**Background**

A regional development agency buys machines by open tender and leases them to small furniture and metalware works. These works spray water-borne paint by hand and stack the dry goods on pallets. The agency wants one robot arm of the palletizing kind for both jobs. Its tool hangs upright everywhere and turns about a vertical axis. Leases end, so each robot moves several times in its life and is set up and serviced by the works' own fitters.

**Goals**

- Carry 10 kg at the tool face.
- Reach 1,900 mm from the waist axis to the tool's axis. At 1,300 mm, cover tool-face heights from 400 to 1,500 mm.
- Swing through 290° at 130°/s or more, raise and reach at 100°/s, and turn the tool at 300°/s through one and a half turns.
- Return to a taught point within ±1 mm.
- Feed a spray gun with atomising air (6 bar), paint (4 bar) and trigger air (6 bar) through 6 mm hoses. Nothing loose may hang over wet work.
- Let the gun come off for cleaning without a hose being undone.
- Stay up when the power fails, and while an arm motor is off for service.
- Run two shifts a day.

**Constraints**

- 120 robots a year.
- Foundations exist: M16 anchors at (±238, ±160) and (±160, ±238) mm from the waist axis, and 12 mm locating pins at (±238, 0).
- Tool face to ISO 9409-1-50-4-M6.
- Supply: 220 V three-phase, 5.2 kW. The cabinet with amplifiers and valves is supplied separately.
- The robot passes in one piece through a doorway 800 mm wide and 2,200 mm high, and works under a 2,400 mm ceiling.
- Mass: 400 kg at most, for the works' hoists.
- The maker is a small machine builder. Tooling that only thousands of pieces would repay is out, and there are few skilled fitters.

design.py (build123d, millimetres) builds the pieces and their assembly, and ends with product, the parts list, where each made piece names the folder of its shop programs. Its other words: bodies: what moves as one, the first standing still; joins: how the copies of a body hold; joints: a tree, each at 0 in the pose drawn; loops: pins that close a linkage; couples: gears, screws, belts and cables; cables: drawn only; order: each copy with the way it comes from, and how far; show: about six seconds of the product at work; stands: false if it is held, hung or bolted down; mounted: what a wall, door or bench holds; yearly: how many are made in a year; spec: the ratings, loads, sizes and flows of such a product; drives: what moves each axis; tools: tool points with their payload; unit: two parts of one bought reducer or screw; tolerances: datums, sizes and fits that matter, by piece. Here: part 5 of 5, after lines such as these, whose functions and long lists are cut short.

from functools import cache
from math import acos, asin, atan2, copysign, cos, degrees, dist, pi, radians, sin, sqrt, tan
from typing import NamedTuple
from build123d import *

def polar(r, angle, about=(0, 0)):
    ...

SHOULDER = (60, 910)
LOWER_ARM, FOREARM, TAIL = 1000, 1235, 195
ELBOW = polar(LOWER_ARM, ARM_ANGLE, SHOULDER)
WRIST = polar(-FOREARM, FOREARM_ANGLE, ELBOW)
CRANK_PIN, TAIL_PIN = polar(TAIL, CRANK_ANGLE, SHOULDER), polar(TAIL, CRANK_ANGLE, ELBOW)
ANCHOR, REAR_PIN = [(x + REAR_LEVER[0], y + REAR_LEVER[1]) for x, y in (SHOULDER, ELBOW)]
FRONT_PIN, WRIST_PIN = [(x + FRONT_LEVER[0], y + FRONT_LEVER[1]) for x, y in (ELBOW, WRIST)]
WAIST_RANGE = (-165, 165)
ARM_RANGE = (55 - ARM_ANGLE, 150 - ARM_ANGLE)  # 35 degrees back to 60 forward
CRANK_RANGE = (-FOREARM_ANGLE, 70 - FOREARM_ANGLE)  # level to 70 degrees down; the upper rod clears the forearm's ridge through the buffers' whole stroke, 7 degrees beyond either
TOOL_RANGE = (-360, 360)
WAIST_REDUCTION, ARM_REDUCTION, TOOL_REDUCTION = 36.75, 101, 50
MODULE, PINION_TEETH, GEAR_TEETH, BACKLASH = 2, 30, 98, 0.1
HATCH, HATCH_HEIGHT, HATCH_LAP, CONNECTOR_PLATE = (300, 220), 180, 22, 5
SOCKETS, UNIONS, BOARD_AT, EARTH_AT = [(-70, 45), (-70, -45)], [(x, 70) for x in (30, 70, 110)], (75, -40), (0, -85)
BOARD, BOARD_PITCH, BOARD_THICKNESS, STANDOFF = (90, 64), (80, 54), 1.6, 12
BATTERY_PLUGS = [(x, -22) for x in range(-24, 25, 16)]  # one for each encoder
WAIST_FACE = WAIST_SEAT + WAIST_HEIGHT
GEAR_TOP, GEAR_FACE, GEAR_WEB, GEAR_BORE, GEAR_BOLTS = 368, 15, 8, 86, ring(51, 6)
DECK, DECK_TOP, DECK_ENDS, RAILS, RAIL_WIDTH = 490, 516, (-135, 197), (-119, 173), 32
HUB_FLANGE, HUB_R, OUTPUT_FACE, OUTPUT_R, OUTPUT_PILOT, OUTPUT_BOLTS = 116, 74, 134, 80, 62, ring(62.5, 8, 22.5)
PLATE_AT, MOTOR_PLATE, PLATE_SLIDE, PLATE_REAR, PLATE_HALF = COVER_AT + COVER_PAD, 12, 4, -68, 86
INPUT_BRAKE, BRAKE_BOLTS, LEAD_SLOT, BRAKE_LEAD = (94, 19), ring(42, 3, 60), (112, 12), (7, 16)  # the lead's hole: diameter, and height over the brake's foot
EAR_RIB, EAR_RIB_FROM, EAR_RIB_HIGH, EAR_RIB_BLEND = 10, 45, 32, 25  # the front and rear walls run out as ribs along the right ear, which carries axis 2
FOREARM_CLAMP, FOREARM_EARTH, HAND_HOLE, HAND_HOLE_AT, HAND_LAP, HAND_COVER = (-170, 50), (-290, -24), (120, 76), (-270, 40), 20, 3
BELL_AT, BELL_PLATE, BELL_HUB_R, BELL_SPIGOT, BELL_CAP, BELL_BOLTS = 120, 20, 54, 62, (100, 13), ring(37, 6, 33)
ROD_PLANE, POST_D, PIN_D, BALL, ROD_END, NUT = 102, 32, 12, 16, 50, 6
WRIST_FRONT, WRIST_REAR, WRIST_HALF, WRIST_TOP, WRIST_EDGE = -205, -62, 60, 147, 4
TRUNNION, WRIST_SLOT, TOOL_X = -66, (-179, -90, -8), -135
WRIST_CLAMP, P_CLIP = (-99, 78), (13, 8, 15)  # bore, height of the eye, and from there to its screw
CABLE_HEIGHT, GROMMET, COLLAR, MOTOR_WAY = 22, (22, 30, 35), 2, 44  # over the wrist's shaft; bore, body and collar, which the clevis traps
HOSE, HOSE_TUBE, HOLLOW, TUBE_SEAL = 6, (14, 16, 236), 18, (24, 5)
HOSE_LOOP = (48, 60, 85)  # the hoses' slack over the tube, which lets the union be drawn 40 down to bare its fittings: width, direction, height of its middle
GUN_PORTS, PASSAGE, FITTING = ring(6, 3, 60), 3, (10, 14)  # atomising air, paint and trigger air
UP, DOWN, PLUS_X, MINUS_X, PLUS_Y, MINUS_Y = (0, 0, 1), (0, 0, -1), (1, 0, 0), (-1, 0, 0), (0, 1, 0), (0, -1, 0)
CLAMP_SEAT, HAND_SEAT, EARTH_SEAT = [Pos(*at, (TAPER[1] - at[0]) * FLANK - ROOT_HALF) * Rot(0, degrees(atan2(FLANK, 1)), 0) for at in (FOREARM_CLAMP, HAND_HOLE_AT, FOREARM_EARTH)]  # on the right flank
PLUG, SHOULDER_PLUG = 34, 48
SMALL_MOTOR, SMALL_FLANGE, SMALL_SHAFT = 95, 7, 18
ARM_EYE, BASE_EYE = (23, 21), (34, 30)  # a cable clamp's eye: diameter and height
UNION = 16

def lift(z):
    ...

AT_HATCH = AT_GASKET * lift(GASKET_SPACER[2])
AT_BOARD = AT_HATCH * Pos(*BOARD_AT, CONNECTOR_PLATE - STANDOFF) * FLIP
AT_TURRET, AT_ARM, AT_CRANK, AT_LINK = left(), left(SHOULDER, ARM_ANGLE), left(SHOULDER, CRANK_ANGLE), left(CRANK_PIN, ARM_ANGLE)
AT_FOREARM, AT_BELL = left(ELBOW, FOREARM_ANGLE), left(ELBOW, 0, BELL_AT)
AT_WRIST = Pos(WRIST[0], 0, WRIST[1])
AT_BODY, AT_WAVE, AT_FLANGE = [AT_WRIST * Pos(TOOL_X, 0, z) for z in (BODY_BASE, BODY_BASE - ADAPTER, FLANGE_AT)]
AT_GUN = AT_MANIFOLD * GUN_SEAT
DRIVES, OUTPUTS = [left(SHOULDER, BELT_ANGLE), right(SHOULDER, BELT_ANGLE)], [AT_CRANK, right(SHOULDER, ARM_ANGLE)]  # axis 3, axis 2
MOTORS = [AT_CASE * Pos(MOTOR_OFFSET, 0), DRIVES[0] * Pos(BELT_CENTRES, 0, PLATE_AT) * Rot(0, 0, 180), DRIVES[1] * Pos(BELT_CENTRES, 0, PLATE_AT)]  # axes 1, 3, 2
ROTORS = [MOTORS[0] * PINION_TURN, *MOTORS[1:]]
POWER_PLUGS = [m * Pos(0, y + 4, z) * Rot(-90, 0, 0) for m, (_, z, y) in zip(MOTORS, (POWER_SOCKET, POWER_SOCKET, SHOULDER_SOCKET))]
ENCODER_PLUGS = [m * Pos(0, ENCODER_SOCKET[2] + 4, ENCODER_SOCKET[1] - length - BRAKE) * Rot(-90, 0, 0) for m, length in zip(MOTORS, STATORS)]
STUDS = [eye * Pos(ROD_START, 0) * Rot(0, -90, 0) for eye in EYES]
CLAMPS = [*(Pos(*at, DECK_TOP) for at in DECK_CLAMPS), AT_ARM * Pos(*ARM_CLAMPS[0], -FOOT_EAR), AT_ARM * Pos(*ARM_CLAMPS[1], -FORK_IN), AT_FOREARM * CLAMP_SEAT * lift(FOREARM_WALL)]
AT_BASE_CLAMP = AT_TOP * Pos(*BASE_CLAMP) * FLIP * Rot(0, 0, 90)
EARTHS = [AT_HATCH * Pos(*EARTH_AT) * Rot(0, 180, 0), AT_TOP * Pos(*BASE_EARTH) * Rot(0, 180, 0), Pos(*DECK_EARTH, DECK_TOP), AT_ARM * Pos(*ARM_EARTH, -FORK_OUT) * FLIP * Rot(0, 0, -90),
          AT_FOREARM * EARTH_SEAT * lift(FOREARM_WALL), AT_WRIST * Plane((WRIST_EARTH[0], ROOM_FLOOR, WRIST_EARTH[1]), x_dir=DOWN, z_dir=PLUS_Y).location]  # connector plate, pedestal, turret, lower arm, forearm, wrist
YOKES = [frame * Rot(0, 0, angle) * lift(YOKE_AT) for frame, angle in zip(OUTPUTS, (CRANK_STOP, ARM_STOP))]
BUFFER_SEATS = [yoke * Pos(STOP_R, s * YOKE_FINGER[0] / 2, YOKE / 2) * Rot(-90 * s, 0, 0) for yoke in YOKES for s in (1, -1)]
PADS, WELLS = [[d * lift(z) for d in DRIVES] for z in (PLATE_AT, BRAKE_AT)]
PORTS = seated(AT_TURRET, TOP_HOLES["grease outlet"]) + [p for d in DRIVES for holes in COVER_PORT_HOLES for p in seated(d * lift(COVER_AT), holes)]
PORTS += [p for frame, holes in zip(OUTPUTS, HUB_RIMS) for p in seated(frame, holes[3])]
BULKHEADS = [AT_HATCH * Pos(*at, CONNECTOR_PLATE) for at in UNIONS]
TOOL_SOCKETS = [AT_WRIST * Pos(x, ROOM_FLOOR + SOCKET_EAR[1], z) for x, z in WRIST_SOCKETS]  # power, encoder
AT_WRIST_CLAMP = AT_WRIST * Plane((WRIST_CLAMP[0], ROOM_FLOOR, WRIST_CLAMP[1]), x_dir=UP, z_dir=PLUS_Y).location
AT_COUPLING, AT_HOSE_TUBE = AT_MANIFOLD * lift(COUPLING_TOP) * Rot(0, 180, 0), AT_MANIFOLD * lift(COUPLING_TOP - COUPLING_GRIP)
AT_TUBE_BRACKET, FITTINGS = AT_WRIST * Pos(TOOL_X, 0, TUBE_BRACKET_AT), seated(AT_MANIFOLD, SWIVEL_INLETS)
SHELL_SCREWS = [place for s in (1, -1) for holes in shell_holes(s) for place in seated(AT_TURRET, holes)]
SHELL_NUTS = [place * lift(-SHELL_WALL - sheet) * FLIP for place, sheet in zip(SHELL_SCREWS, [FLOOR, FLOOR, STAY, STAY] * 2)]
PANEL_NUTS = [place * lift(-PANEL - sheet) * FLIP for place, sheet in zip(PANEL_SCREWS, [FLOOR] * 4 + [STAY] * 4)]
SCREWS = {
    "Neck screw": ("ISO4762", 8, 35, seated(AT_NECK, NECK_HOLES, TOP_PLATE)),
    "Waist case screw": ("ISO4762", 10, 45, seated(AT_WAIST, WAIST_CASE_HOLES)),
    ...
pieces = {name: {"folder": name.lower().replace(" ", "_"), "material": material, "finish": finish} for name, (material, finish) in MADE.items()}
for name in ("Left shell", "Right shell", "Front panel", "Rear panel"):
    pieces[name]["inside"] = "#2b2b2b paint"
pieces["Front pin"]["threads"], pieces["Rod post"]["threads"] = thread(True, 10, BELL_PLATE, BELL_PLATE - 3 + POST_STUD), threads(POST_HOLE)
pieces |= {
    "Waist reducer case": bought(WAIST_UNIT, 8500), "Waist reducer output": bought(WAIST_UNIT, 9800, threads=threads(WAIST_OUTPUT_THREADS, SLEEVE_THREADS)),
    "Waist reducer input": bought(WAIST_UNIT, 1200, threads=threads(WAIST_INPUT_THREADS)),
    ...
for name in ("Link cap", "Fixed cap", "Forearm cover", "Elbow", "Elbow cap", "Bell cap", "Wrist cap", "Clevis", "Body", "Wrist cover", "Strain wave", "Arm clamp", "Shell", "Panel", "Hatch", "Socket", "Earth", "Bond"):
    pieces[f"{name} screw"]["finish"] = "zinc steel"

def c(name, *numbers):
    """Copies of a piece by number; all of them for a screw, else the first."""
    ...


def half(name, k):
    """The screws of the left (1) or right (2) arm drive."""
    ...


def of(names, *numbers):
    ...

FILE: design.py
def xyz(at, z=0):
    return [at[0], -z, at[1]]


# Supply, from the cabinet through the two base sockets:
#   220 V three-phase from each servo amplifier: axis 1 and axis 3 9 A (27 A peak), axis 2 12 A (36 A peak for 1 s), axis 4 1.5 A (4.5 A peak)
#   The plugs bear the peaks: 28 A on axes 1 and 3, 70 A on axis 2, 40 A at the base
#   Each amplifier has its breaker, limits the current, and trips on its motor's thermistor
#   The controller limits the four motors together to 4.1 kW at their shafts, so that losses and brakes also fit within 5.2 kW
#   24 V 5 A, fused, for the brakes, one switched output an axis; on axes 2 and 3 a second brake holds the reducer's input, so that the arm
#   stays up without its belt: its lead joins the brake pair in the motor's power plug
#   5 V 0.6 A for the encoders; 3.6 V from the battery board keeps their count
#   Socket 1: an encoder cable to each motor (5 V, data, battery and thermistor pairs); the battery pairs come from the board's four plugs
#   Socket 2: a power cable to each motor (U, V, W, earth, brake pair): 4 x 2.5 + 2 x 0.5 mm2, on axis 4 6 x 0.5 mm2
#   From its earth pin a lead of 2.5 mm2 runs on from lug to lug, across each bearing: connector plate, pedestal, turret, lower arm, forearm, wrist
#   The cabinet's two-channel stop circuit and the fence's gate switch take the torque off all four amplifiers and drop the brakes
#   Three hoses of 6 x 4 run unbroken from the bulkhead unions to the rotary union in the gun holder, so that axis 4 twists none; the manifold leads on to the gun:
#   atomising air (6 bar), paint (4 bar), and the trigger air that lifts its needle; their valves are in the cabinet
def way(body, frame, point, direction):
    return [body, list((frame * Pos(*point)).position), list((frame * Pos(*direction)).position - frame.position)]


def station(body, frame, point, heading, across=UP):
    """A place that a bundle passes; the bundle's plane has its X across."""
    return body, frame * Plane(point, x_dir=across, z_dir=heading).location


def bundled(stations, place):
    return [way(body, frame, (*place, 0), UP) for body, frame in stations]


WAIST_WAY = [  # from the clamp under the top plate, in a hanging loop that takes the twist, and up the sleeve
    station("base", AT_BASE_CLAMP, (0, 0, BASE_EYE[1]), PLUS_X, PLUS_Y), station("base", Pos(), (-150, -10, 265), DOWN, PLUS_X), station("base", Pos(), (-78, -5, 170), PLUS_X),
    station("base", Pos(), (0, 0, 285), UP, MINUS_X), station("turret", Pos(), (0, 0, DECK), UP, MINUS_X),
]
# Clamped on both sides of shoulder and elbow. At the elbow the bundle runs behind and over the hub, on the outside of the bend:
# it is laid with the elbow folded, and gains slack as the arm reaches out. Then over the wrist's shaft and through the grommet
ARM_WAY = [
    station("turret", CLAMPS[0], (0, 0, ARM_EYE[1]), MINUS_X, MINUS_Y), station("turret", AT_TURRET, (-215, 660, -45), PLUS_Y),
    station("lower arm", CLAMPS[2], (-70, 45, ARM_EYE[1]), (1, -0.8, 0)), station("lower arm", CLAMPS[2], (0, 0, ARM_EYE[1]), PLUS_X),
    station("lower arm", AT_ARM, (260, 5, -30), PLUS_X), station("lower arm", CLAMPS[3], (0, 0, ARM_EYE[1]), PLUS_X),
    station("forearm", AT_FOREARM, (70, -38, -14), (0.35, 1, 0)), station("forearm", AT_FOREARM, (0, 100, -14), MINUS_X), station("forearm", CLAMPS[4], (0, 0, ARM_EYE[1]), MINUS_X),
    *(station("forearm", AT_FOREARM, (x - FOREARM, CABLE_HEIGHT, 0), MINUS_X) for x in (130, 25)), station("wrist", AT_WRIST, (WRIST_REAR - 4, 0, CABLE_HEIGHT), MINUS_X, MINUS_Y),
]
WAIST_PLACES = [polar(11, angle) for angle in (113, 159, 247, 201, 290, 70, 322, 354, 38, 16)]  # in the bundle: axes 3, 2 and 4, power and encoder; hoses; earth
ARM_PLACES = [(3.2, 6.4), (-3.2, 6.4), (3.2, 0), (-3.2, 0), (3.2, -6.4), (-3.2, -5.5)]

def from_socket(k, slot, row=0):
    return way("base", AT_HATCH, (SOCKETS[k][0] + slot, SOCKETS[k][1] + row, CONNECTOR_PLATE - 18), DOWN)


def into(body, frame, z=PLUG):
    return way(body, frame, (0, 0, z), DOWN)


def to_arm_motor(start, k, end, length=PLUG):
    return [start, *bundled(WAIST_WAY, WAIST_PLACES[k]), way("turret", CLAMPS[1], (0, 5.2 * (1 if k > 1 else -1), ARM_EYE[1] + (4.5 if k % 2 else -4)), PLUS_X), into("turret", end, length)]


def brake_lead(k, length):
    """From an input's brake, through the bearing cap and the motor plate's slot, to the motor's power plug."""
    pad, s = PADS[k], 2 * k - 1
    return [way("turret", WELLS[k], (x, 0, BRAKE_LEAD[1]), PLUS_X) for x in (INPUT_BRAKE[0] / 2, 85)] + [
        way("turret", pad, (120, 4 * s, -16), (1, 0.3 * s, -0.7)), way("turret", pad, (250, 105 * s, -44), (1, s, -0.3)),
        way("turret", pad, (290, 150 * s, -80), (0.4, 0, -1)), way("turret", POWER_PLUGS[k + 1], (0, -7, length), DOWN)]


def to_wrist(start, k):
    return [start, *bundled(WAIST_WAY, WAIST_PLACES[4 + k]), *bundled(ARM_WAY, ARM_PLACES[k])]


def in_wrist_clamp(y, z):
    return way("wrist", AT_WRIST_CLAMP, (0, y, P_CLIP[1] + z), PLUS_X)


def to_wrist_plug(k):
    return [in_wrist_clamp(6.2 * k - 3.1, 0.8), way("wrist", AT_WRIST, (TOOL_X - 5 + 12 * k, 10 * k - 26, 131 - 2 * k), MINUS_X), into("wrist", TOOL_SOCKETS[k], PLUG + 4)]


def motor_lead(k):
    x, y = polar(MOTOR_WAY / 2 - 4.5, 160 + 40 * k)
    return [way("wrist", TOOL_SOCKETS[k], (0, 0, -20), DOWN), way("wrist", AT_WRIST, (TOOL_X + x, y, -2), (0.3, 0.15, -1)), way("wrist", AT_BODY, (x, y, SMALL_MOTOR), DOWN)]


def hose(k):
    """From its bulkhead to the wrist, over the slack loop, and down the tube."""
    width, angle, height = HOSE_LOOP
    plane, square = AT_WRIST * Pos(TOOL_X, 0) * Rot(0, 0, angle), MINUS_Y
    loop = [station("wrist", plane, (width / 2 + width / 2 * cos(radians(a)), 0, height + width / 2 * sin(radians(a))), (-sin(radians(a)), 0, cos(radians(a))), square) for a in (0, 90, 180)]
    ends = [station("wrist", AT_HOSE_TUBE * Rot(0, 0, angle), (0, 0, z), DOWN, square) for z in (HOSE_TUBE[2], 0)]
    port = 2 - k
    return [*to_wrist(way("base", BULKHEADS[k], (0, 0, -UNION), DOWN), 2 + k), *bundled(loop + ends, polar(3.6, -90 - 120 * port)), into("wrist", FITTINGS[port], FITTING[1])]


def lug(k, direction):
    return way(("base", "base", "turret", "lower arm", "forearm", "wrist")[k], EARTHS[k], (16, 0, 2.6), direction)


def earth_lead(k, *points):
    return cable(3, EARTH, [lug(k, PLUS_X), *points, lug(k + 1, MINUS_X)])


def cable(d, finish, through):
    return {"d": d, "finish": finish, "through": through}


POWER, SIGNAL, EARTH = "orange rubber", "grey rubber", "green and yellow rubber"
EARTH_IN, EARTH_OUT = bundled(ARM_WAY, (-8.6, 3.2)), bundled(ARM_WAY, ARM_PLACES[5])  # the leads to and from a lug both pass the clamp beside it
cables = [
    cable(10, POWER, [from_socket(1, 30), into("base", POWER_PLUGS[0])]),
    cable(7, SIGNAL, [from_socket(0, 30), into("base", ENCODER_PLUGS[0])]),
    cable(10, POWER, to_arm_motor(from_socket(1, -10), 0, POWER_PLUGS[1])),
    cable(7, SIGNAL, to_arm_motor(from_socket(0, -6), 1, ENCODER_PLUGS[1])),
    cable(10, POWER, to_arm_motor(from_socket(1, 10), 2, POWER_PLUGS[2], SHOULDER_PLUG)),
    cable(7, SIGNAL, to_arm_motor(from_socket(0, 12), 3, ENCODER_PLUGS[2])),
    cable(4, "black rubber", brake_lead(0, PLUG)), cable(4, "black rubber", brake_lead(1, SHOULDER_PLUG)),
    cable(6, POWER, to_wrist(from_socket(1, -30), 0) + to_wrist_plug(0)), cable(6, POWER, motor_lead(0)),
    cable(6, SIGNAL, to_wrist(from_socket(0, -24), 1) + to_wrist_plug(1)), cable(6, SIGNAL, motor_lead(1)),
    *(cable(HOSE, finish, hose(k)) for k, finish in enumerate(("blue plastic", "white plastic", "black plastic"))),
    *(cable(2.5, "black rubber", [way("base", AT_BOARD, (*at, BOARD_THICKNESS), UP), way("base", AT_HATCH, (10, 3 * k, -52), MINUS_X),
                                  way("base", AT_HATCH, (SOCKETS[0][0] + 39, SOCKETS[0][1] - 12 + 3 * k, CONNECTOR_PLATE - 18), UP)]) for k, at in enumerate(BATTERY_PLUGS)),
    cable(3, EARTH, [from_socket(1, 38, -12), lug(0, MINUS_X)]),
    earth_lead(0, way("base", Pos(), (-105, 205, 330), (0, -0.6, 1))),
    earth_lead(1, *bundled(WAIST_WAY, WAIST_PLACES[9]), *EARTH_IN[:1], way("turret", Pos(), (-150, 25, 555), PLUS_Y), way("turret", Pos(), (-100, 52, 560), PLUS_X)),
    earth_lead(2, way("turret", Pos(), (-80, 25, 530), (0, -1, 0.4)), *EARTH_OUT[:2], *EARTH_IN[2:4], way("lower arm", AT_ARM, (135, 58, -36), PLUS_Y), way("lower arm", AT_ARM, (105, 92, -80), MINUS_X)),
    earth_lead(3, way("lower arm", AT_ARM, (45, 105, -82), (-1, 0.3, 0.2)), way("lower arm", AT_ARM, (14, 102, -62), (0, -0.6, 1)), *EARTH_OUT[2:6], *EARTH_IN[6:9]),
    earth_lead(4, way("forearm", AT_FOREARM, (-235, -15, -25), (0, 0.3, 1)), way("forearm", AT_FOREARM, (-290, 0, 0), MINUS_X), *EARTH_OUT[9:], in_wrist_clamp(0, -4.2)),
]


def put(copies, direction=None, travel=0, **more):
    return {"put": [copies] if isinstance(copies, str) else copies, **({"from": list(direction), "travel": travel} if direction else {}), **more}


def group(name, steps, *how, **more):
    return [{"group": name, "steps": steps}, put("@" + name, *how, **more)]


def toward(frame, direction=UP):
    return tuple(round(v, 6) for v in (frame * Pos(*direction)).position - frame.position)


def screwed(name, *numbers):
    """Screws that all go in the same way, each along its axis."""
    _, m, length, places = SCREWS[name]
    return put(c(name, *numbers), toward(places[(numbers or [1])[0] - 1]), length + 2)


def screwed_half(name, k):
    return screwed(name, *(int(copy.rpartition("-")[2]) for copy in half(name, k)))


def plugged(k):
    return put(c("Port plug", k), toward(PORTS[k - 1]), 10)


def shaft_end(k, direction):
    return [put(c("End washer", k), direction, 20), screwed("Shaft end screw", k)]


LEFT, RIGHT = MINUS_Y, PLUS_Y
SIDES = {1: LEFT, 2: RIGHT}
MOTOR_COPIES = [of("Servo stator, Servo rotor, Servo brake, Servo encoder", k) for k in (1, 2)] + [of("Shoulder stator, Shoulder rotor, Shoulder brake, Shoulder encoder")]


def reducer_steps(k, hub, buffer_name, more=()):
    """An arm reducer with its hub goes into the cheek, and its cover holds it; then come its stop yoke and blocks."""
    out, inward, pair = SIDES[k], SIDES[3 - k], (2 * k - 1, 2 * k)
    yoke = [put(c("Stop yoke", k)), put(c("Yoke dowel", k), toward(YOKES[k - 1], MINUS_X), 30), *(put(c(buffer_name, n), toward(BUFFER_SEATS[2 * k + n - 3]), 15) for n in (1, 2))]
    return [
        *group(f"arm reducer {k}", [put(of("Arm reducer case, Arm reducer output, Arm reducer input", k)), put(c("Cover O-ring", k), out, 110), put(hub, inward, 20), screwed_half("Output screw", k),
                                    plugged(5 + k), *more], out, 260),
        *group(f"reducer cover {k}", [put(c("Reducer cover", k)), put(c("Input seal", k), out, 50), put(of("Input bearing inner, Input bearing outer", k), out, 40),
                                      *(plugged(n + 1) for n in pair)], out, 110),
        screwed_half("Reducer screw", k), *group(f"stop yoke {k}", yoke, path=[[30 * v for v in toward(YOKES[k - 1], PLUS_X)], [20 * v for v in inward], [70 * v for v in toward(YOKES[k - 1], PLUS_X)], [-400, 0, 0]]),
        *(put(c("Yoke screw", n), path=[[37 * v for v in way_out], [30 * v for v in inward], [copysign(400, way_out[0]), 0, 0]])
          for n in pair for way_out in [toward(SCREWS["Yoke screw"][3][n - 1])]),
        *(step for n, side in zip(pair, (-1, 1)) for step in group(f"stop block {n}", [put(c("Stop block", n)), put(c("Stop dowel", n + 2), out, 20)], path=[[17 * v for v in inward], [side * 400, 0, 150]])),
        screwed_half("Block screw", k),
    ]


def belt_steps(k):
    """The plate's five screws stay slack until the jack screw has drawn the belt to 250 N a span; all are in the open with the belt on."""
    out, along = SIDES[k], toward(DRIVES[k - 1], PLUS_X)
    back = [-v for v in along]
    motor = [put(MOTOR_COPIES[k]), put(c("Shaft key", k + 1), toward(MOTORS[k], PLUS_X), 10), put(c("Motor plate", k), out, 60), screwed_half("Arm motor screw", k)]
    belt = [put(c("Motor pulley", k)), put(c("Belt", k), path=[[250 * v for v in along], [40 * v for v in out]])]
    return [put(c("Brake key", k), path=[[10 * v for v in along], [70 * v for v in out]]), put(of("Input brake, Input brake hub", k), out, 70), screwed_half("Brake screw", k),
            put(c("Bearing cap", k), out, 70), screwed_half("Bearing cap screw", k), put(of("Pulley bearing inner, Pulley bearing outer", k), out, 50), put(c("Input key", k), along, 10),
            put(c("Jack block", k), out, 20), screwed_half("Jack block screw", k),
            *group(f"arm motor {k}", motor, out, 260), put(c("Plate post", k), toward(DRIVES[k - 1], PLUS_Y if k == 1 else MINUS_Y), 200),
            put(c("Plate washer", *range(5 * k - 4, 5 * k + 1)), out, 10), screwed_half("Plate screw", k), screwed("Post screw", k), put(c("Input pulley", k), out, 40),
            *shaft_end(k + 3, out), *group(f"belt {k}", belt, out, 50), *shaft_end(k + 1, out), *group(f"jack {k}", [put(c("Jack screw", k)), put(c("Jack nut", k), along, 30)], back, 30),
            put(c("Guard post", 2 * k - 1, 2 * k), out, 60), put(c("Belt guard", k), out, 65), screwed_half("Guard screw", k)]


def bearing_steps(name, numbers, seal=None):
    return [step for k, out in zip(numbers, (LEFT, RIGHT)) for step in (put(of(name, k), out, 40), *([put(c(seal, k), out, 20)] if seal else []))]


def cap_steps(name, k, out):
    return [put(c(f"{name} shim", k), out, 10), put(c(f"{name} cap", k), out, 40), screwed(f"{name} cap screw", *[k] * (name != "Elbow"))]


def earth_steps(k):
    return [put(c("Earth lug", k), toward(EARTHS[k - 1]), 10), screwed("Bond screw", k - 1) if k > 1 else screwed("Earth screw")]


def by_hand_hole(at):
    """The way from the inside of the forearm's right flank out through the hand hole."""
    across_flank = toward(AT_FOREARM, (HAND_HOLE_AT[0] - at[0], HAND_HOLE_AT[1] - at[1], 0))
    return [[14 * v for v in toward(AT_FOREARM * HAND_SEAT)], list(across_flank), [0, 90, 0]]


def link_pivot_steps(k):
    return [put(c("Link shaft", k), RIGHT, 170), put(c("Link shim", 2 * k), RIGHT, 10), put(c("Fixed cap", k), RIGHT, 40), screwed_half("Fixed cap screw", k), screwed("Link cap screw", 2 * k),
            put(c("Link shim", 2 * k - 1), LEFT, 10), put(c("Link cap", k), LEFT, 40), screwed("Link cap screw", 2 * k - 1)]


def rod_steps(rod, k, plug_copy):
    """Plugs are welded in, and a jam nut and a ball joint go on each."""
    right_end, left_end = toward(STUDS[k]), toward(STUDS[3 * k - 3])
    return [put(rod), put(c("Rod plug", k), right_end, 20), put(plug_copy, left_end, 20), put(c("Jam nut", k), right_end, 30), put(of("Rod end, Rod end ball", k), right_end, 25),
            put(c("Left jam nut", k), left_end, 30), put(of("Left rod end, Left rod end ball", k), left_end, 25)]


def nuts_in(name, places, *numbers):
    return [put(c(name, k), toward(places[k - 1]), 6) for k in numbers]


ALONG_ARM, ALONG_CRANK = toward(AT_ARM, PLUS_X), toward(AT_CRANK, PLUS_X)
order = [
    put("Floor flange-1"), put("Pedestal wall-1", UP, 20), put("Hatch wall-1", (-1, 1, 0), 400), put("Top plate-1", UP, 20), put("Neck ring-1", UP, 20), screwed("Neck screw"),
    put("Stop pin-1", UP, 80), put("Waist buffer-1", UP, 70), put("Stop washer-1", DOWN, 400), screwed("Stop pin screw"), put("Base clamp-1", DOWN, 400), screwed("Long clamp screw", 1), *earth_steps(2),
    *group("waist reducer", [
        put(of("Waist reducer case, Waist reducer output")), put("Turret dowel-1", UP, 40),  # pressed while the output's back is bare
        # The reducer's centre gear comes loose; it stands on an anvil while the bearing is pressed on by its inner ring
        *group("centre gear", [put("Waist reducer input-1"), put("Waist gear-1", DOWN, 40), screwed("Waist gear screw"), put(of("Gear bearing inner, Gear bearing outer"), DOWN, 20)], DOWN, 40),
    ], UP, 160),
    *group("gear case", [put("Gear case-1"), put("Sleeve seal-1", UP, 70), put(c("Case dowel", 1, 2), UP, 15),
                         put(c("Plug washer", 1, 2), DOWN, 5), screwed("Grease plug", 1, 2), put("Motor O-ring-1", DOWN, 10)], DOWN, 420),
    screwed("Gear case screw"), screwed("Waist case screw"),  # the reducer is screwed tight where the gear's bearing has centred it
    *group("waist motor", [put(MOTOR_COPIES[0]), put("Shaft key-1", toward(ROTORS[0], PLUS_X), 10), put("Waist pinion-1", UP, 50), *shaft_end(1, UP)], DOWN, 400), screwed("Waist motor screw"),
    put("Sleeve O-ring-1", UP, 40), put("Cable sleeve-1", UP, 180), screwed("Sleeve screw"),
    *group("turret", [
        put("Turret-1"), put(c("Cable clamp", 1, 2), UP, 20), screwed("Deck clamp screw"), screwed("Long clamp screw", 2), *earth_steps(3),
        *group("floor", [put("Shell floor-1"), *nuts_in("Shell nut", SHELL_NUTS, 1, 2, 5, 6), *nuts_in("Panel nut", PANEL_NUTS, 3, 4)], DOWN, 60), screwed("Floor screw"),
        *group("stop dog", [put("Stop dog-1"), put(c("Stop dowel", 1, 2), UP, 20)], DOWN, 30), put(c("Stop washer", 2, 3), UP, 10), screwed("Dog screw"),
        put(c("Eye bolt", 1, 2), UP, 25), plugged(1),
        *(step for k, name in ((1, "Left"), (2, "Right")) for step in (
            *group(f"{name.lower()} brace", [put(f"{name} brace-1"), *nuts_in("Panel nut", PANEL_NUTS, 6 + k)], MINUS_X, 100), screwed_half("Brace screw", k))),
    ], UP, 60), screwed("Turret screw"),
    *reducer_steps(2, "Arm hub-1", "Long buffer", [put(c("Foot dowel", 1, 2), LEFT, 25)]),
    *group("lower arm", [put("Lower arm-1"), put("Cable clamp-3", path=[[0, -EAR_RIB_HIGH, 0], [80 * v for v in toward(AT_ARM, PLUS_Y)]]), screwed("Foot clamp screw"), put("Cable clamp-4", path=[[0, -20, 0], [300 * v for v in ALONG_ARM]]), screwed("Arm clamp screw", 1), *earth_steps(4),
                         put("Elbow buffer-1", toward(AT_ARM, MINUS_X), 260), put("Stop bar-1", LEFT, 170), *shaft_end(7, LEFT), *shaft_end(8, RIGHT)],
           path=[[0, -22, 0], [0, 0, 300]]),
    screwed("Foot screw"), put(of("Pilot bearing inner, Pilot bearing outer"), LEFT, 120),  # pressed by its outer ring, through the open cheek
    *group("crank", [put("Crank-1"), *bearing_steps("Link bearing cone, Link bearing cup", (1, 2), "Link seal")], ALONG_CRANK, 300),
    *reducer_steps(1, "Crank shaft-1", "Buffer", [put("Crank key-1", ALONG_CRANK, 15)]),
    screwed("Crank clamp screw"),
    *group("forearm", [put("Forearm-1"), *bearing_steps("Elbow bearing cone, Elbow bearing cup", (1, 2), "Elbow seal"), *bearing_steps("Link bearing cone, Link bearing cup", (3, 4), "Link seal"),
                       *bearing_steps("Wrist bearing inner, Wrist bearing outer", (1, 2)), put(c("Earth lug", 5), path=by_hand_hole(FOREARM_EARTH)), put(c("Bond screw", 4), path=by_hand_hole(FOREARM_EARTH)),
                       put("Cable clamp-5", path=by_hand_hole(FOREARM_CLAMP)), screwed("Arm clamp screw", 2)], ALONG_ARM, 300),
    put("Elbow shaft-1", LEFT, 180), *cap_steps("Elbow", 1, RIGHT), screwed("Elbow screw"),
    put("Rear link-1", toward(AT_LINK, MINUS_Y), 400), *link_pivot_steps(1), *link_pivot_steps(2),
    *group("lower rod", rod_steps("Lower rod-1", 1, "Rod tail-1"), path=[[0, -8, 0], [400, 0, 0]]),
    put("Anchor pin-1", LEFT, 90), put("Pin nut-1", RIGHT, 8.5), *belt_steps(1), *belt_steps(2),
    *group("bell hub", [put("Bell hub-1"), put(of("Bell bearing inner, Bell bearing outer", 1), RIGHT, 20), put("Bell spacer-1", LEFT, 45), put(of("Bell bearing inner, Bell bearing outer", 2), LEFT, 25)], LEFT, 60),
    *shaft_end(6, LEFT), put("Bell crank-1", LEFT, 30), put("Bell cap-1", LEFT, 20), screwed("Bell cap screw"),
    put("Rod spacer-1", PLUS_X, 60), put("Rear pin-1", LEFT, 60), put("Pin nut-2", path=[[0, 8.5, 0], [200, 0, 0]]),
    *group("wrist", [
        put("Wrist housing-1"), *group("clevis", [put("Wrist clevis-1"), put("Grommet-1", MINUS_X, 15)], PLUS_X, 20), put("Rod bracket-1", PLUS_X, 100), screwed("Clevis screw"),
        *group("tool drive", [
            put("Motor adapter-1"), put(of("Tool stator, Tool rotor"), UP, 30), screwed("Tool motor screw"), put(of("Strain wave case, Strain wave output, Wave generator"), DOWN, 20),
            put("Wrist body-1", UP, 110), screwed("Strain wave screw"),
        ], DOWN, 130),
        put("Body dowel-1", MINUS_X, 40), screwed("Body screw"), put(c("Wrist socket", 1, 2), RIGHT, 110), screwed("Wrist socket screw"),
        put("Wrist clamp-1", RIGHT, 110), screwed("Wrist clamp screw"), *earth_steps(6),
        *group("tool flange", [put("Tool flange-1"), put("Flange dowel-1", DOWN, 30), put("Tube seal-1", DOWN, 15)], DOWN, 20), screwed("Flange screw"),
        put("Tube bracket-1", RIGHT, 110), *group("hose tube", [put("Hose tube-1"), put("Union coupling-1", DOWN, 15), screwed("Coupling screw", 1)], DOWN, 250), screwed("Tube bracket screw"),
    ], toward(AT_FOREARM, MINUS_X), 120),
    put("Wrist shaft-1", LEFT, 90), *cap_steps("Wrist", 1, LEFT), *cap_steps("Wrist", 2, RIGHT),
    put("Rod post-1", UP, 60), put("Front pin-1", LEFT, 45),
    *group("upper rod", rod_steps("Upper rod-1", 2, "Left plug-1"), path=[[0, 25, 0], [0, 0, 80]]), put("Pin nut-3", RIGHT, 12), put("Wrist pin-1", LEFT, 50), put("Pin nut-4", RIGHT, 12),
    *(put(copy, toward(place), 12) for copy, place in zip([*c("Power plug", 1, 2), "Shoulder plug-1", *c("Encoder plug", 1, 2, 3)], POWER_PLUGS + ENCODER_PLUGS)),
    put(c("Wrist plug", 1, 2), path=[[0, 0, 12], [0, 110, 0]]),
    # The hoses are drawn out of the coupling on their slack and plugged into the union in the open; the tube is locked once the manifold has set its height
    *group("rotary union", [put(of("Rotary union, Union spindle")), put(c("Union fitting", 1, 2, 3), UP, 10)], DOWN, 40), screwed("Coupling screw", 2),
    put("Gun holder-1", DOWN, 90), screwed("Holder screw"),
    *group("manifold", [put("Gun manifold-1"), put(c("Port O-ring", 1, 2, 3), UP, 5)], DOWN, 20), screwed("Union screw"), screwed("Manifold screw"), screwed("Tube screw"),
    put("Wrist cover-1", RIGHT, 30), screwed("Wrist cover screw"), put("Forearm cover-1", RIGHT, 30), screwed("Forearm cover screw"),
    put("Hatch gasket-1", RIGHT, 10), put(c("Gasket spacer", *range(1, 9)), RIGHT, 10),
    *group("connector plate", [put("Connector plate-1"), put(c("Standoff", 1, 2, 3, 4), RIGHT, 15), put(c("Base socket", 1, 2), RIGHT, 25), screwed("Socket screw"),
                               put(c("Bulkhead union", 1, 2, 3), RIGHT, 20), put(c("Union nut", 1, 2, 3), LEFT, 20), *earth_steps(1), put("Battery board-1", LEFT, 10), screwed("Board screw")], RIGHT, 40),
    screwed("Hatch screw"),
    *group("left stay", [put("Left stay-1"), *nuts_in("Shell nut", SHELL_NUTS, 3, 4), *nuts_in("Panel nut", PANEL_NUTS, 5)], LEFT, 200), screwed_half("Stay screw", 1),
    *group("right stay", [put("Right stay-1"), *nuts_in("Shell nut", SHELL_NUTS, 7, 8), *nuts_in("Panel nut", PANEL_NUTS, 6)], RIGHT, 200), screwed_half("Stay screw", 2),
    *group("front panel", [put("Front panel-1"), *nuts_in("Panel nut", PANEL_NUTS, 1, 2)], MINUS_X, 100), screwed("Panel screw", 1, 2), screwed("Panel screw", 7, 8),
    put("Rear panel-1", PLUS_X, 100), screwed("Panel screw", 3, 4), screwed("Panel screw", 5, 6),
    put("Left shell-1", LEFT, 220), put("Right shell-1", RIGHT, 220),
    *(step for k in (1, 3, 5, 7) for step in (put(c("Shell washer", k, k + 1), toward(SHELL_SCREWS[k - 1]), 5), screwed("Shell screw", k, k + 1))),
    *group("gun", [put(of("Spray gun, Air cap")), put(c("Port O-ring", 4, 5, 6), toward(AT_GUN), 5)], DOWN, 30), screwed("Gun screw"),
]


def spinning(k):
    return of("Shaft key, End washer, Shaft end screw", k)


def arm_input(k):
    return of("Arm reducer input, Input bearing inner, Brake key, Input brake hub, Pulley bearing inner, Input key, Input pulley", k) + of("End washer, Shaft end screw", k + 3)


bodies = {
    "base": ["Floor flange-1"],
    "waist gear": of("Waist reducer input, Waist gear, Waist gear screw, Gear bearing inner"),
    "waist rotor": of("Servo rotor, Waist pinion") + spinning(1),
    "turret": of("Turret, Waist reducer output, Cable sleeve, Turret dowel, Turret screw, Stop dog, Deck clamp screw, Floor screw, Reducer screw, Plate screw, Arm motor screw, Guard screw, "
                 "Shoulder stator, Shoulder brake, Shoulder encoder, Anchor pin, Left rod end ball, Pin nut, Shell floor, Left stay, Right stay, Left brace, Right brace, Front panel, Rear panel, "
                 "Left shell, Right shell, Stay screw, Brace screw, Shell screw, Panel screw, Sleeve O-ring, Sleeve screw, Dog screw, Block screw, Post screw, Jack block screw, Jack screw, "
                 "Brake screw, Bearing cap screw, Shoulder plug")
    + of("Arm reducer case, Cover O-ring, Reducer cover, Input seal, Input brake, Motor plate, Plate post, Jack block, Jack nut, Belt, Belt guard, Cable clamp, Eye bolt", 1, 2) + c("Encoder plug", 2, 3)
    + of("Servo stator, Servo brake, Servo encoder, Power plug, Long clamp screw, Bond screw", 2) + c("Earth lug", 3) + c("Stop dowel", *range(1, 7)) + c("Port plug", *range(1, 6)) + c("Stop washer", 2, 3)
    + of("Input bearing outer, Bearing cap, Pulley bearing outer", 1, 2) + of("Guard post, Stop block", 1, 2, 3, 4) + c("Plate washer", *range(1, 11)) + of("Shell nut, Shell washer, Panel nut", *range(1, 9)),
    "lower arm": of("Lower arm, Arm hub, Foot screw, Pilot bearing outer, Elbow shaft, Elbow shim, Elbow cap, Elbow screw, Elbow cap screw, Bell spacer, Foot clamp screw, Stop bar, Elbow buffer")
    + of("Arm reducer output, Stop yoke", 2) + half("Output screw", 2) + of("Yoke screw, Cable clamp", 3, 4) + ["Arm clamp screw-1", "Earth lug-4", "Bond screw-3", "Yoke dowel-2", "Port plug-7"]
    + of("Elbow bearing cone, Bell bearing inner, Foot dowel, Long buffer", 1, 2) + of("End washer, Shaft end screw", 6, 7, 8),
    "shoulder input": arm_input(2), "shoulder rotor": ["Shoulder rotor-1", "Motor pulley-2"] + spinning(3),
    "crank": of("Crank, Crank shaft, Crank key, Crank clamp screw, Pilot bearing inner, Arm reducer output, Stop yoke") + half("Output screw", 1)
    + of("Link bearing cup, Link seal, Yoke screw, Buffer", 1, 2) + ["Yoke dowel-1", "Port plug-6"],
    "crank input": arm_input(1), "crank rotor": ["Servo rotor-2", "Motor pulley-1"] + spinning(2),
    "rear link": of("Rear link, Link cap screw, Fixed cap screw") + of("Link shaft, Link cap, Fixed cap", 1, 2) + of("Link shim, Link bearing cone", 1, 2, 3, 4),
    "forearm": of("Forearm, Forearm cover, Forearm cover screw") + ["Cable clamp-5", "Arm clamp screw-2", "Earth lug-5", "Bond screw-4"]
    + of("Elbow bearing cup, Elbow seal, Wrist bearing outer", 1, 2) + of("Link bearing cup, Link seal", 3, 4),
    "bell crank": of("Bell crank, Bell hub, Bell cap, Bell cap screw, Rod post, Rod spacer, Rear pin, Front pin") + of("Bell bearing outer, Rod end ball", 1, 2) + c("Pin nut", 2, 3),
    "lower rod": of("Lower rod, Rod tail, Rod plug, Rod end, Jam nut, Left rod end, Left jam nut"),
    "upper rod": of("Upper rod, Left plug") + of("Rod plug, Rod end, Jam nut, Left rod end, Left jam nut", 2),
    "wrist": of("Wrist housing, Wrist cover, Wrist cover screw, Wrist clevis, Grommet, Rod bracket, Clevis screw, Wrist shaft, Wrist cap screw, Wrist pin, Wrist body, Body dowel, Body screw, Motor adapter, "
                "Tool stator, Tool motor screw, Strain wave case, Strain wave screw, Wrist socket screw, Wrist clamp, Wrist clamp screw, "
                "Tube bracket, Tube bracket screw, Tube screw, Hose tube, Union coupling, Coupling screw, Union spindle")
    + of("Wrist cap, Wrist shim, Wrist bearing inner, Wrist socket, Wrist plug", 1, 2) + c("Union fitting", 1, 2, 3) + ["Left rod end ball-2", "Pin nut-4", "Earth lug-6", "Bond screw-5"],
    "tool": of("Strain wave output, Tool flange, Tube seal, Flange screw, Flange dowel, Gun holder, Holder screw, Rotary union, Union screw, Gun manifold, Manifold screw, Gun screw, Spray gun, Air cap")
    + c("Port O-ring", *range(1, 7)),
    "tool rotor": of("Tool rotor, Wave generator"),
}


def hinge(name, base, moves, at, axis=MINUS_Y, **more):
    return {"name": name, "type": "hinge", "on": base, "moves": moves, "at": list(at), "axis": list(axis), **more}


def pressed(housing, *copies):
    return [[copy, housing, "press"] for copy in copies]


TOOL_POINT = list(AT_FLANGE.position)
product = {
    "name": "Four-axis spraying and handling robot",
    "yearly": 120,
    "pieces": pieces,
    "bodies": bodies,
    "joins": [
        *([a, b, "weld"] for a in ("Pedestal wall-1", "Hatch wall-1") for b in ("Floor flange-1", "Top plate-1")), ["Pedestal wall-1", "Hatch wall-1", "weld"],  # MIG
        ["Rod tail-1", "Lower rod-1", "weld"], ["Rod plug-1", "Lower rod-1", "weld"], ["Rod plug-2", "Upper rod-1", "weld"], ["Left plug-1", "Upper rod-1", "weld"],  # TIG
        ["Crank-1", "Crank shaft-1", "clamp"], ["Wave generator-1", "Tool rotor-1", "glue"],  # retaining compound; the flat carries the motor's torque
        ["Pilot bearing inner-1", "Crank shaft-1", "glue"],  # retaining compound
        *pressed("Stop pin-1", "Waist buffer-1"), *pressed("Stop bar-1", "Elbow buffer-1"), *pressed("Stop dog-1", *c("Stop dowel", 1, 2)),
        *([f"Stop dowel-{k}", part, "press"] for k, part in enumerate(c("Stop block", 1, 2, 3, 4), 3)), *pressed("Stop yoke-1", "Yoke dowel-1"), *pressed("Stop yoke-2", "Yoke dowel-2"),
        *pressed("Connector plate-1", *c("Standoff", 1, 2, 3, 4)), *pressed("Gear case-1", "Sleeve seal-1", *c("Case dowel", 1, 2)),
        *pressed("Waist reducer input-1", "Gear bearing inner-1"), *pressed("Waist reducer output-1", "Turret dowel-1"), *pressed("Turret-1", "Anchor pin-1"), *pressed("Arm hub-1", *c("Foot dowel", 1, 2)),
        *pressed("Reducer cover-1", "Input seal-1"), *pressed("Reducer cover-2", "Input seal-2"), *pressed("Lower arm-1", "Pilot bearing outer-1"),
        *pressed("Crank-1", *of("Link bearing cup, Link seal", 1, 2)), *pressed("Bell hub-1", *c("Bell bearing outer", 1, 2)),
        *pressed("Forearm-1", *of("Elbow bearing cup, Elbow seal, Wrist bearing outer", 1, 2), *of("Link bearing cup, Link seal", 3, 4)),
        *pressed("Wrist housing-1", "Body dowel-1"), *pressed("Tool flange-1", "Flange dowel-1", "Tube seal-1"),
        *pressed("Shell floor-1", *c("Shell nut", 1, 2, 5, 6), *c("Panel nut", 3, 4)), *pressed("Front panel-1", *c("Panel nut", 1, 2)),
        *pressed("Left stay-1", *c("Shell nut", 3, 4), "Panel nut-5"), *pressed("Right stay-1", *c("Shell nut", 7, 8), "Panel nut-6"),
        *pressed("Left brace-1", "Panel nut-7"), *pressed("Right brace-1", "Panel nut-8"),
    ],
    "joints": [
        hinge("waist", "base", "turret", (0, 0, WAIST_FACE), UP, range=list(WAIST_RANGE)),
        hinge("waist gear", "base", "waist gear", (0, 0, GEAR_TOP), UP),
        hinge("waist rotor", "base", "waist rotor", MOTORS[0].position, UP),
        # The controller limits axes 2 and 3 together: it keeps the elbow within ELBOW_LIMITS, just inside the elbow's buffer, and the gun above the floor
        hinge("shoulder", "turret", "lower arm", xyz(SHOULDER, -OUTPUT_FACE), range=list(ARM_RANGE)),
        hinge("shoulder input", "turret", "shoulder input", xyz(SHOULDER, -PLATE_AT)),
        hinge("shoulder rotor", "turret", "shoulder rotor", MOTORS[2].position),
        hinge("crank", "turret", "crank", xyz(SHOULDER, OUTPUT_FACE), range=list(CRANK_RANGE), after={"shoulder": 62}),
        hinge("crank input", "turret", "crank input", xyz(SHOULDER, PLATE_AT)),
        hinge("crank rotor", "turret", "crank rotor", MOTORS[1].position),
        hinge("elbow", "lower arm", "forearm", xyz(ELBOW)),
        hinge("crank pin", "crank", "rear link", xyz(CRANK_PIN)),
        hinge("bell pivot", "lower arm", "bell crank", xyz(ELBOW, BELL_AT)),
        hinge("rod anchor", "turret", "lower rod", xyz(ANCHOR, ROD_PLANE)),
        hinge("wrist pivot", "forearm", "wrist", xyz(WRIST)),
        hinge("front pin", "bell crank", "upper rod", xyz(FRONT_PIN)),
        hinge("tool", "wrist", "tool", TOOL_POINT, UP, range=list(TOOL_RANGE)),
        hinge("tool rotor", "wrist", "tool rotor", AT_BODY.position, UP),
    ],
    "loops": [
        {"between": ["rear link", "forearm"], "at": xyz(TAIL_PIN), "axis": list(MINUS_Y)},
        {"between": ["lower rod", "bell crank"], "at": xyz(REAR_PIN, ROD_PLANE), "axis": list(MINUS_Y)},
        {"between": ["upper rod", "wrist"], "at": xyz(WRIST_PIN), "axis": list(MINUS_Y)},
    ],
    "couples": [
        {"follows": "waist gear", "drive": "waist", "ratio": WAIST_REDUCTION, "between": ["Waist reducer input-1", "Waist reducer output-1"], "unit": True},
        {"follows": "waist rotor", "drive": "waist gear", "ratio": -GEAR_TEETH / PINION_TEETH, "between": ["Waist pinion-1", "Waist gear-1"]},
        *(couple for k, name in ((1, "crank"), (2, "shoulder")) for couple in (
            {"follows": f"{name} input", "drive": name, "ratio": ARM_REDUCTION, "between": [f"Arm reducer input-{k}", f"Arm reducer output-{k}"], "unit": True},
            {"follows": f"{name} rotor", "drive": f"{name} input", "between": [f"Motor pulley-{k}", f"Input pulley-{k}"], "belt": f"Belt-{k}"})),
        {"follows": "tool rotor", "drive": "tool", "ratio": -TOOL_REDUCTION, "between": ["Wave generator-1", "Strain wave output-1"], "unit": True},
    ],

    "drives": [  # motor torque x ratio x efficiency; the peak is three times that on waist and crank, and the reducer's limit on shoulder and tool
        {"joint": "waist", "by": ["Servo stator-1", "Servo rotor-1"], "rated": 450, "peak": 1350, "speed": 150, "brake": True},
        {"joint": "shoulder", "by": ["Shoulder stator-1", "Shoulder rotor-1"], "rated": 750, "peak": 1900, "speed": 118, "brake": True},
        {"joint": "crank", "by": ["Servo stator-2", "Servo rotor-2"], "rated": 550, "peak": 1650, "speed": 118, "brake": True},
        {"joint": "tool", "by": ["Tool stator-1", "Tool rotor-1"], "rated": 20, "peak": 56, "speed": 360, "brake": True},
    ],
    "tools": [{"on": "Tool flange-1", "at": TOOL_POINT, "payload_kg": 10}],
    "tolerances": {"together": [["Arm hub", "Lower arm"]]},  # screwed together while their dowel holes are reamed, and marked as a pair
    "cables": cables,
    "order": order,
    "show": [
        {"move": {"shoulder": 38, "crank": 4, "waist": -35, "tool": 215}, "seconds": 1.5},
        {"move": {"waist": 35, "tool": 145}, "seconds": 1.3},
        {"move": {"shoulder": 55, "crank": 36}, "seconds": 0.7},
        {"move": {"waist": -35, "tool": 215}, "seconds": 1.3},
        {"move": {"shoulder": 0, "crank": 0, "waist": 0, "tool": 0}, "seconds": 1.5},
    ],
    "stands": False,
    "mounted": ["Floor flange-1"],
    "spec": {
        "grams": 366000, "volts": 220, "watts": 5200,
        "flows": [{"of": medium, "bar": bar, "in": list((union * lift(12)).position), "out": list((union * lift(1 - UNION)).position), "bore": 4}
                  for union, (medium, bar) in zip(BULKHEADS, (("air", 6), ("water", 4), ("air", 6)))],
    },
}
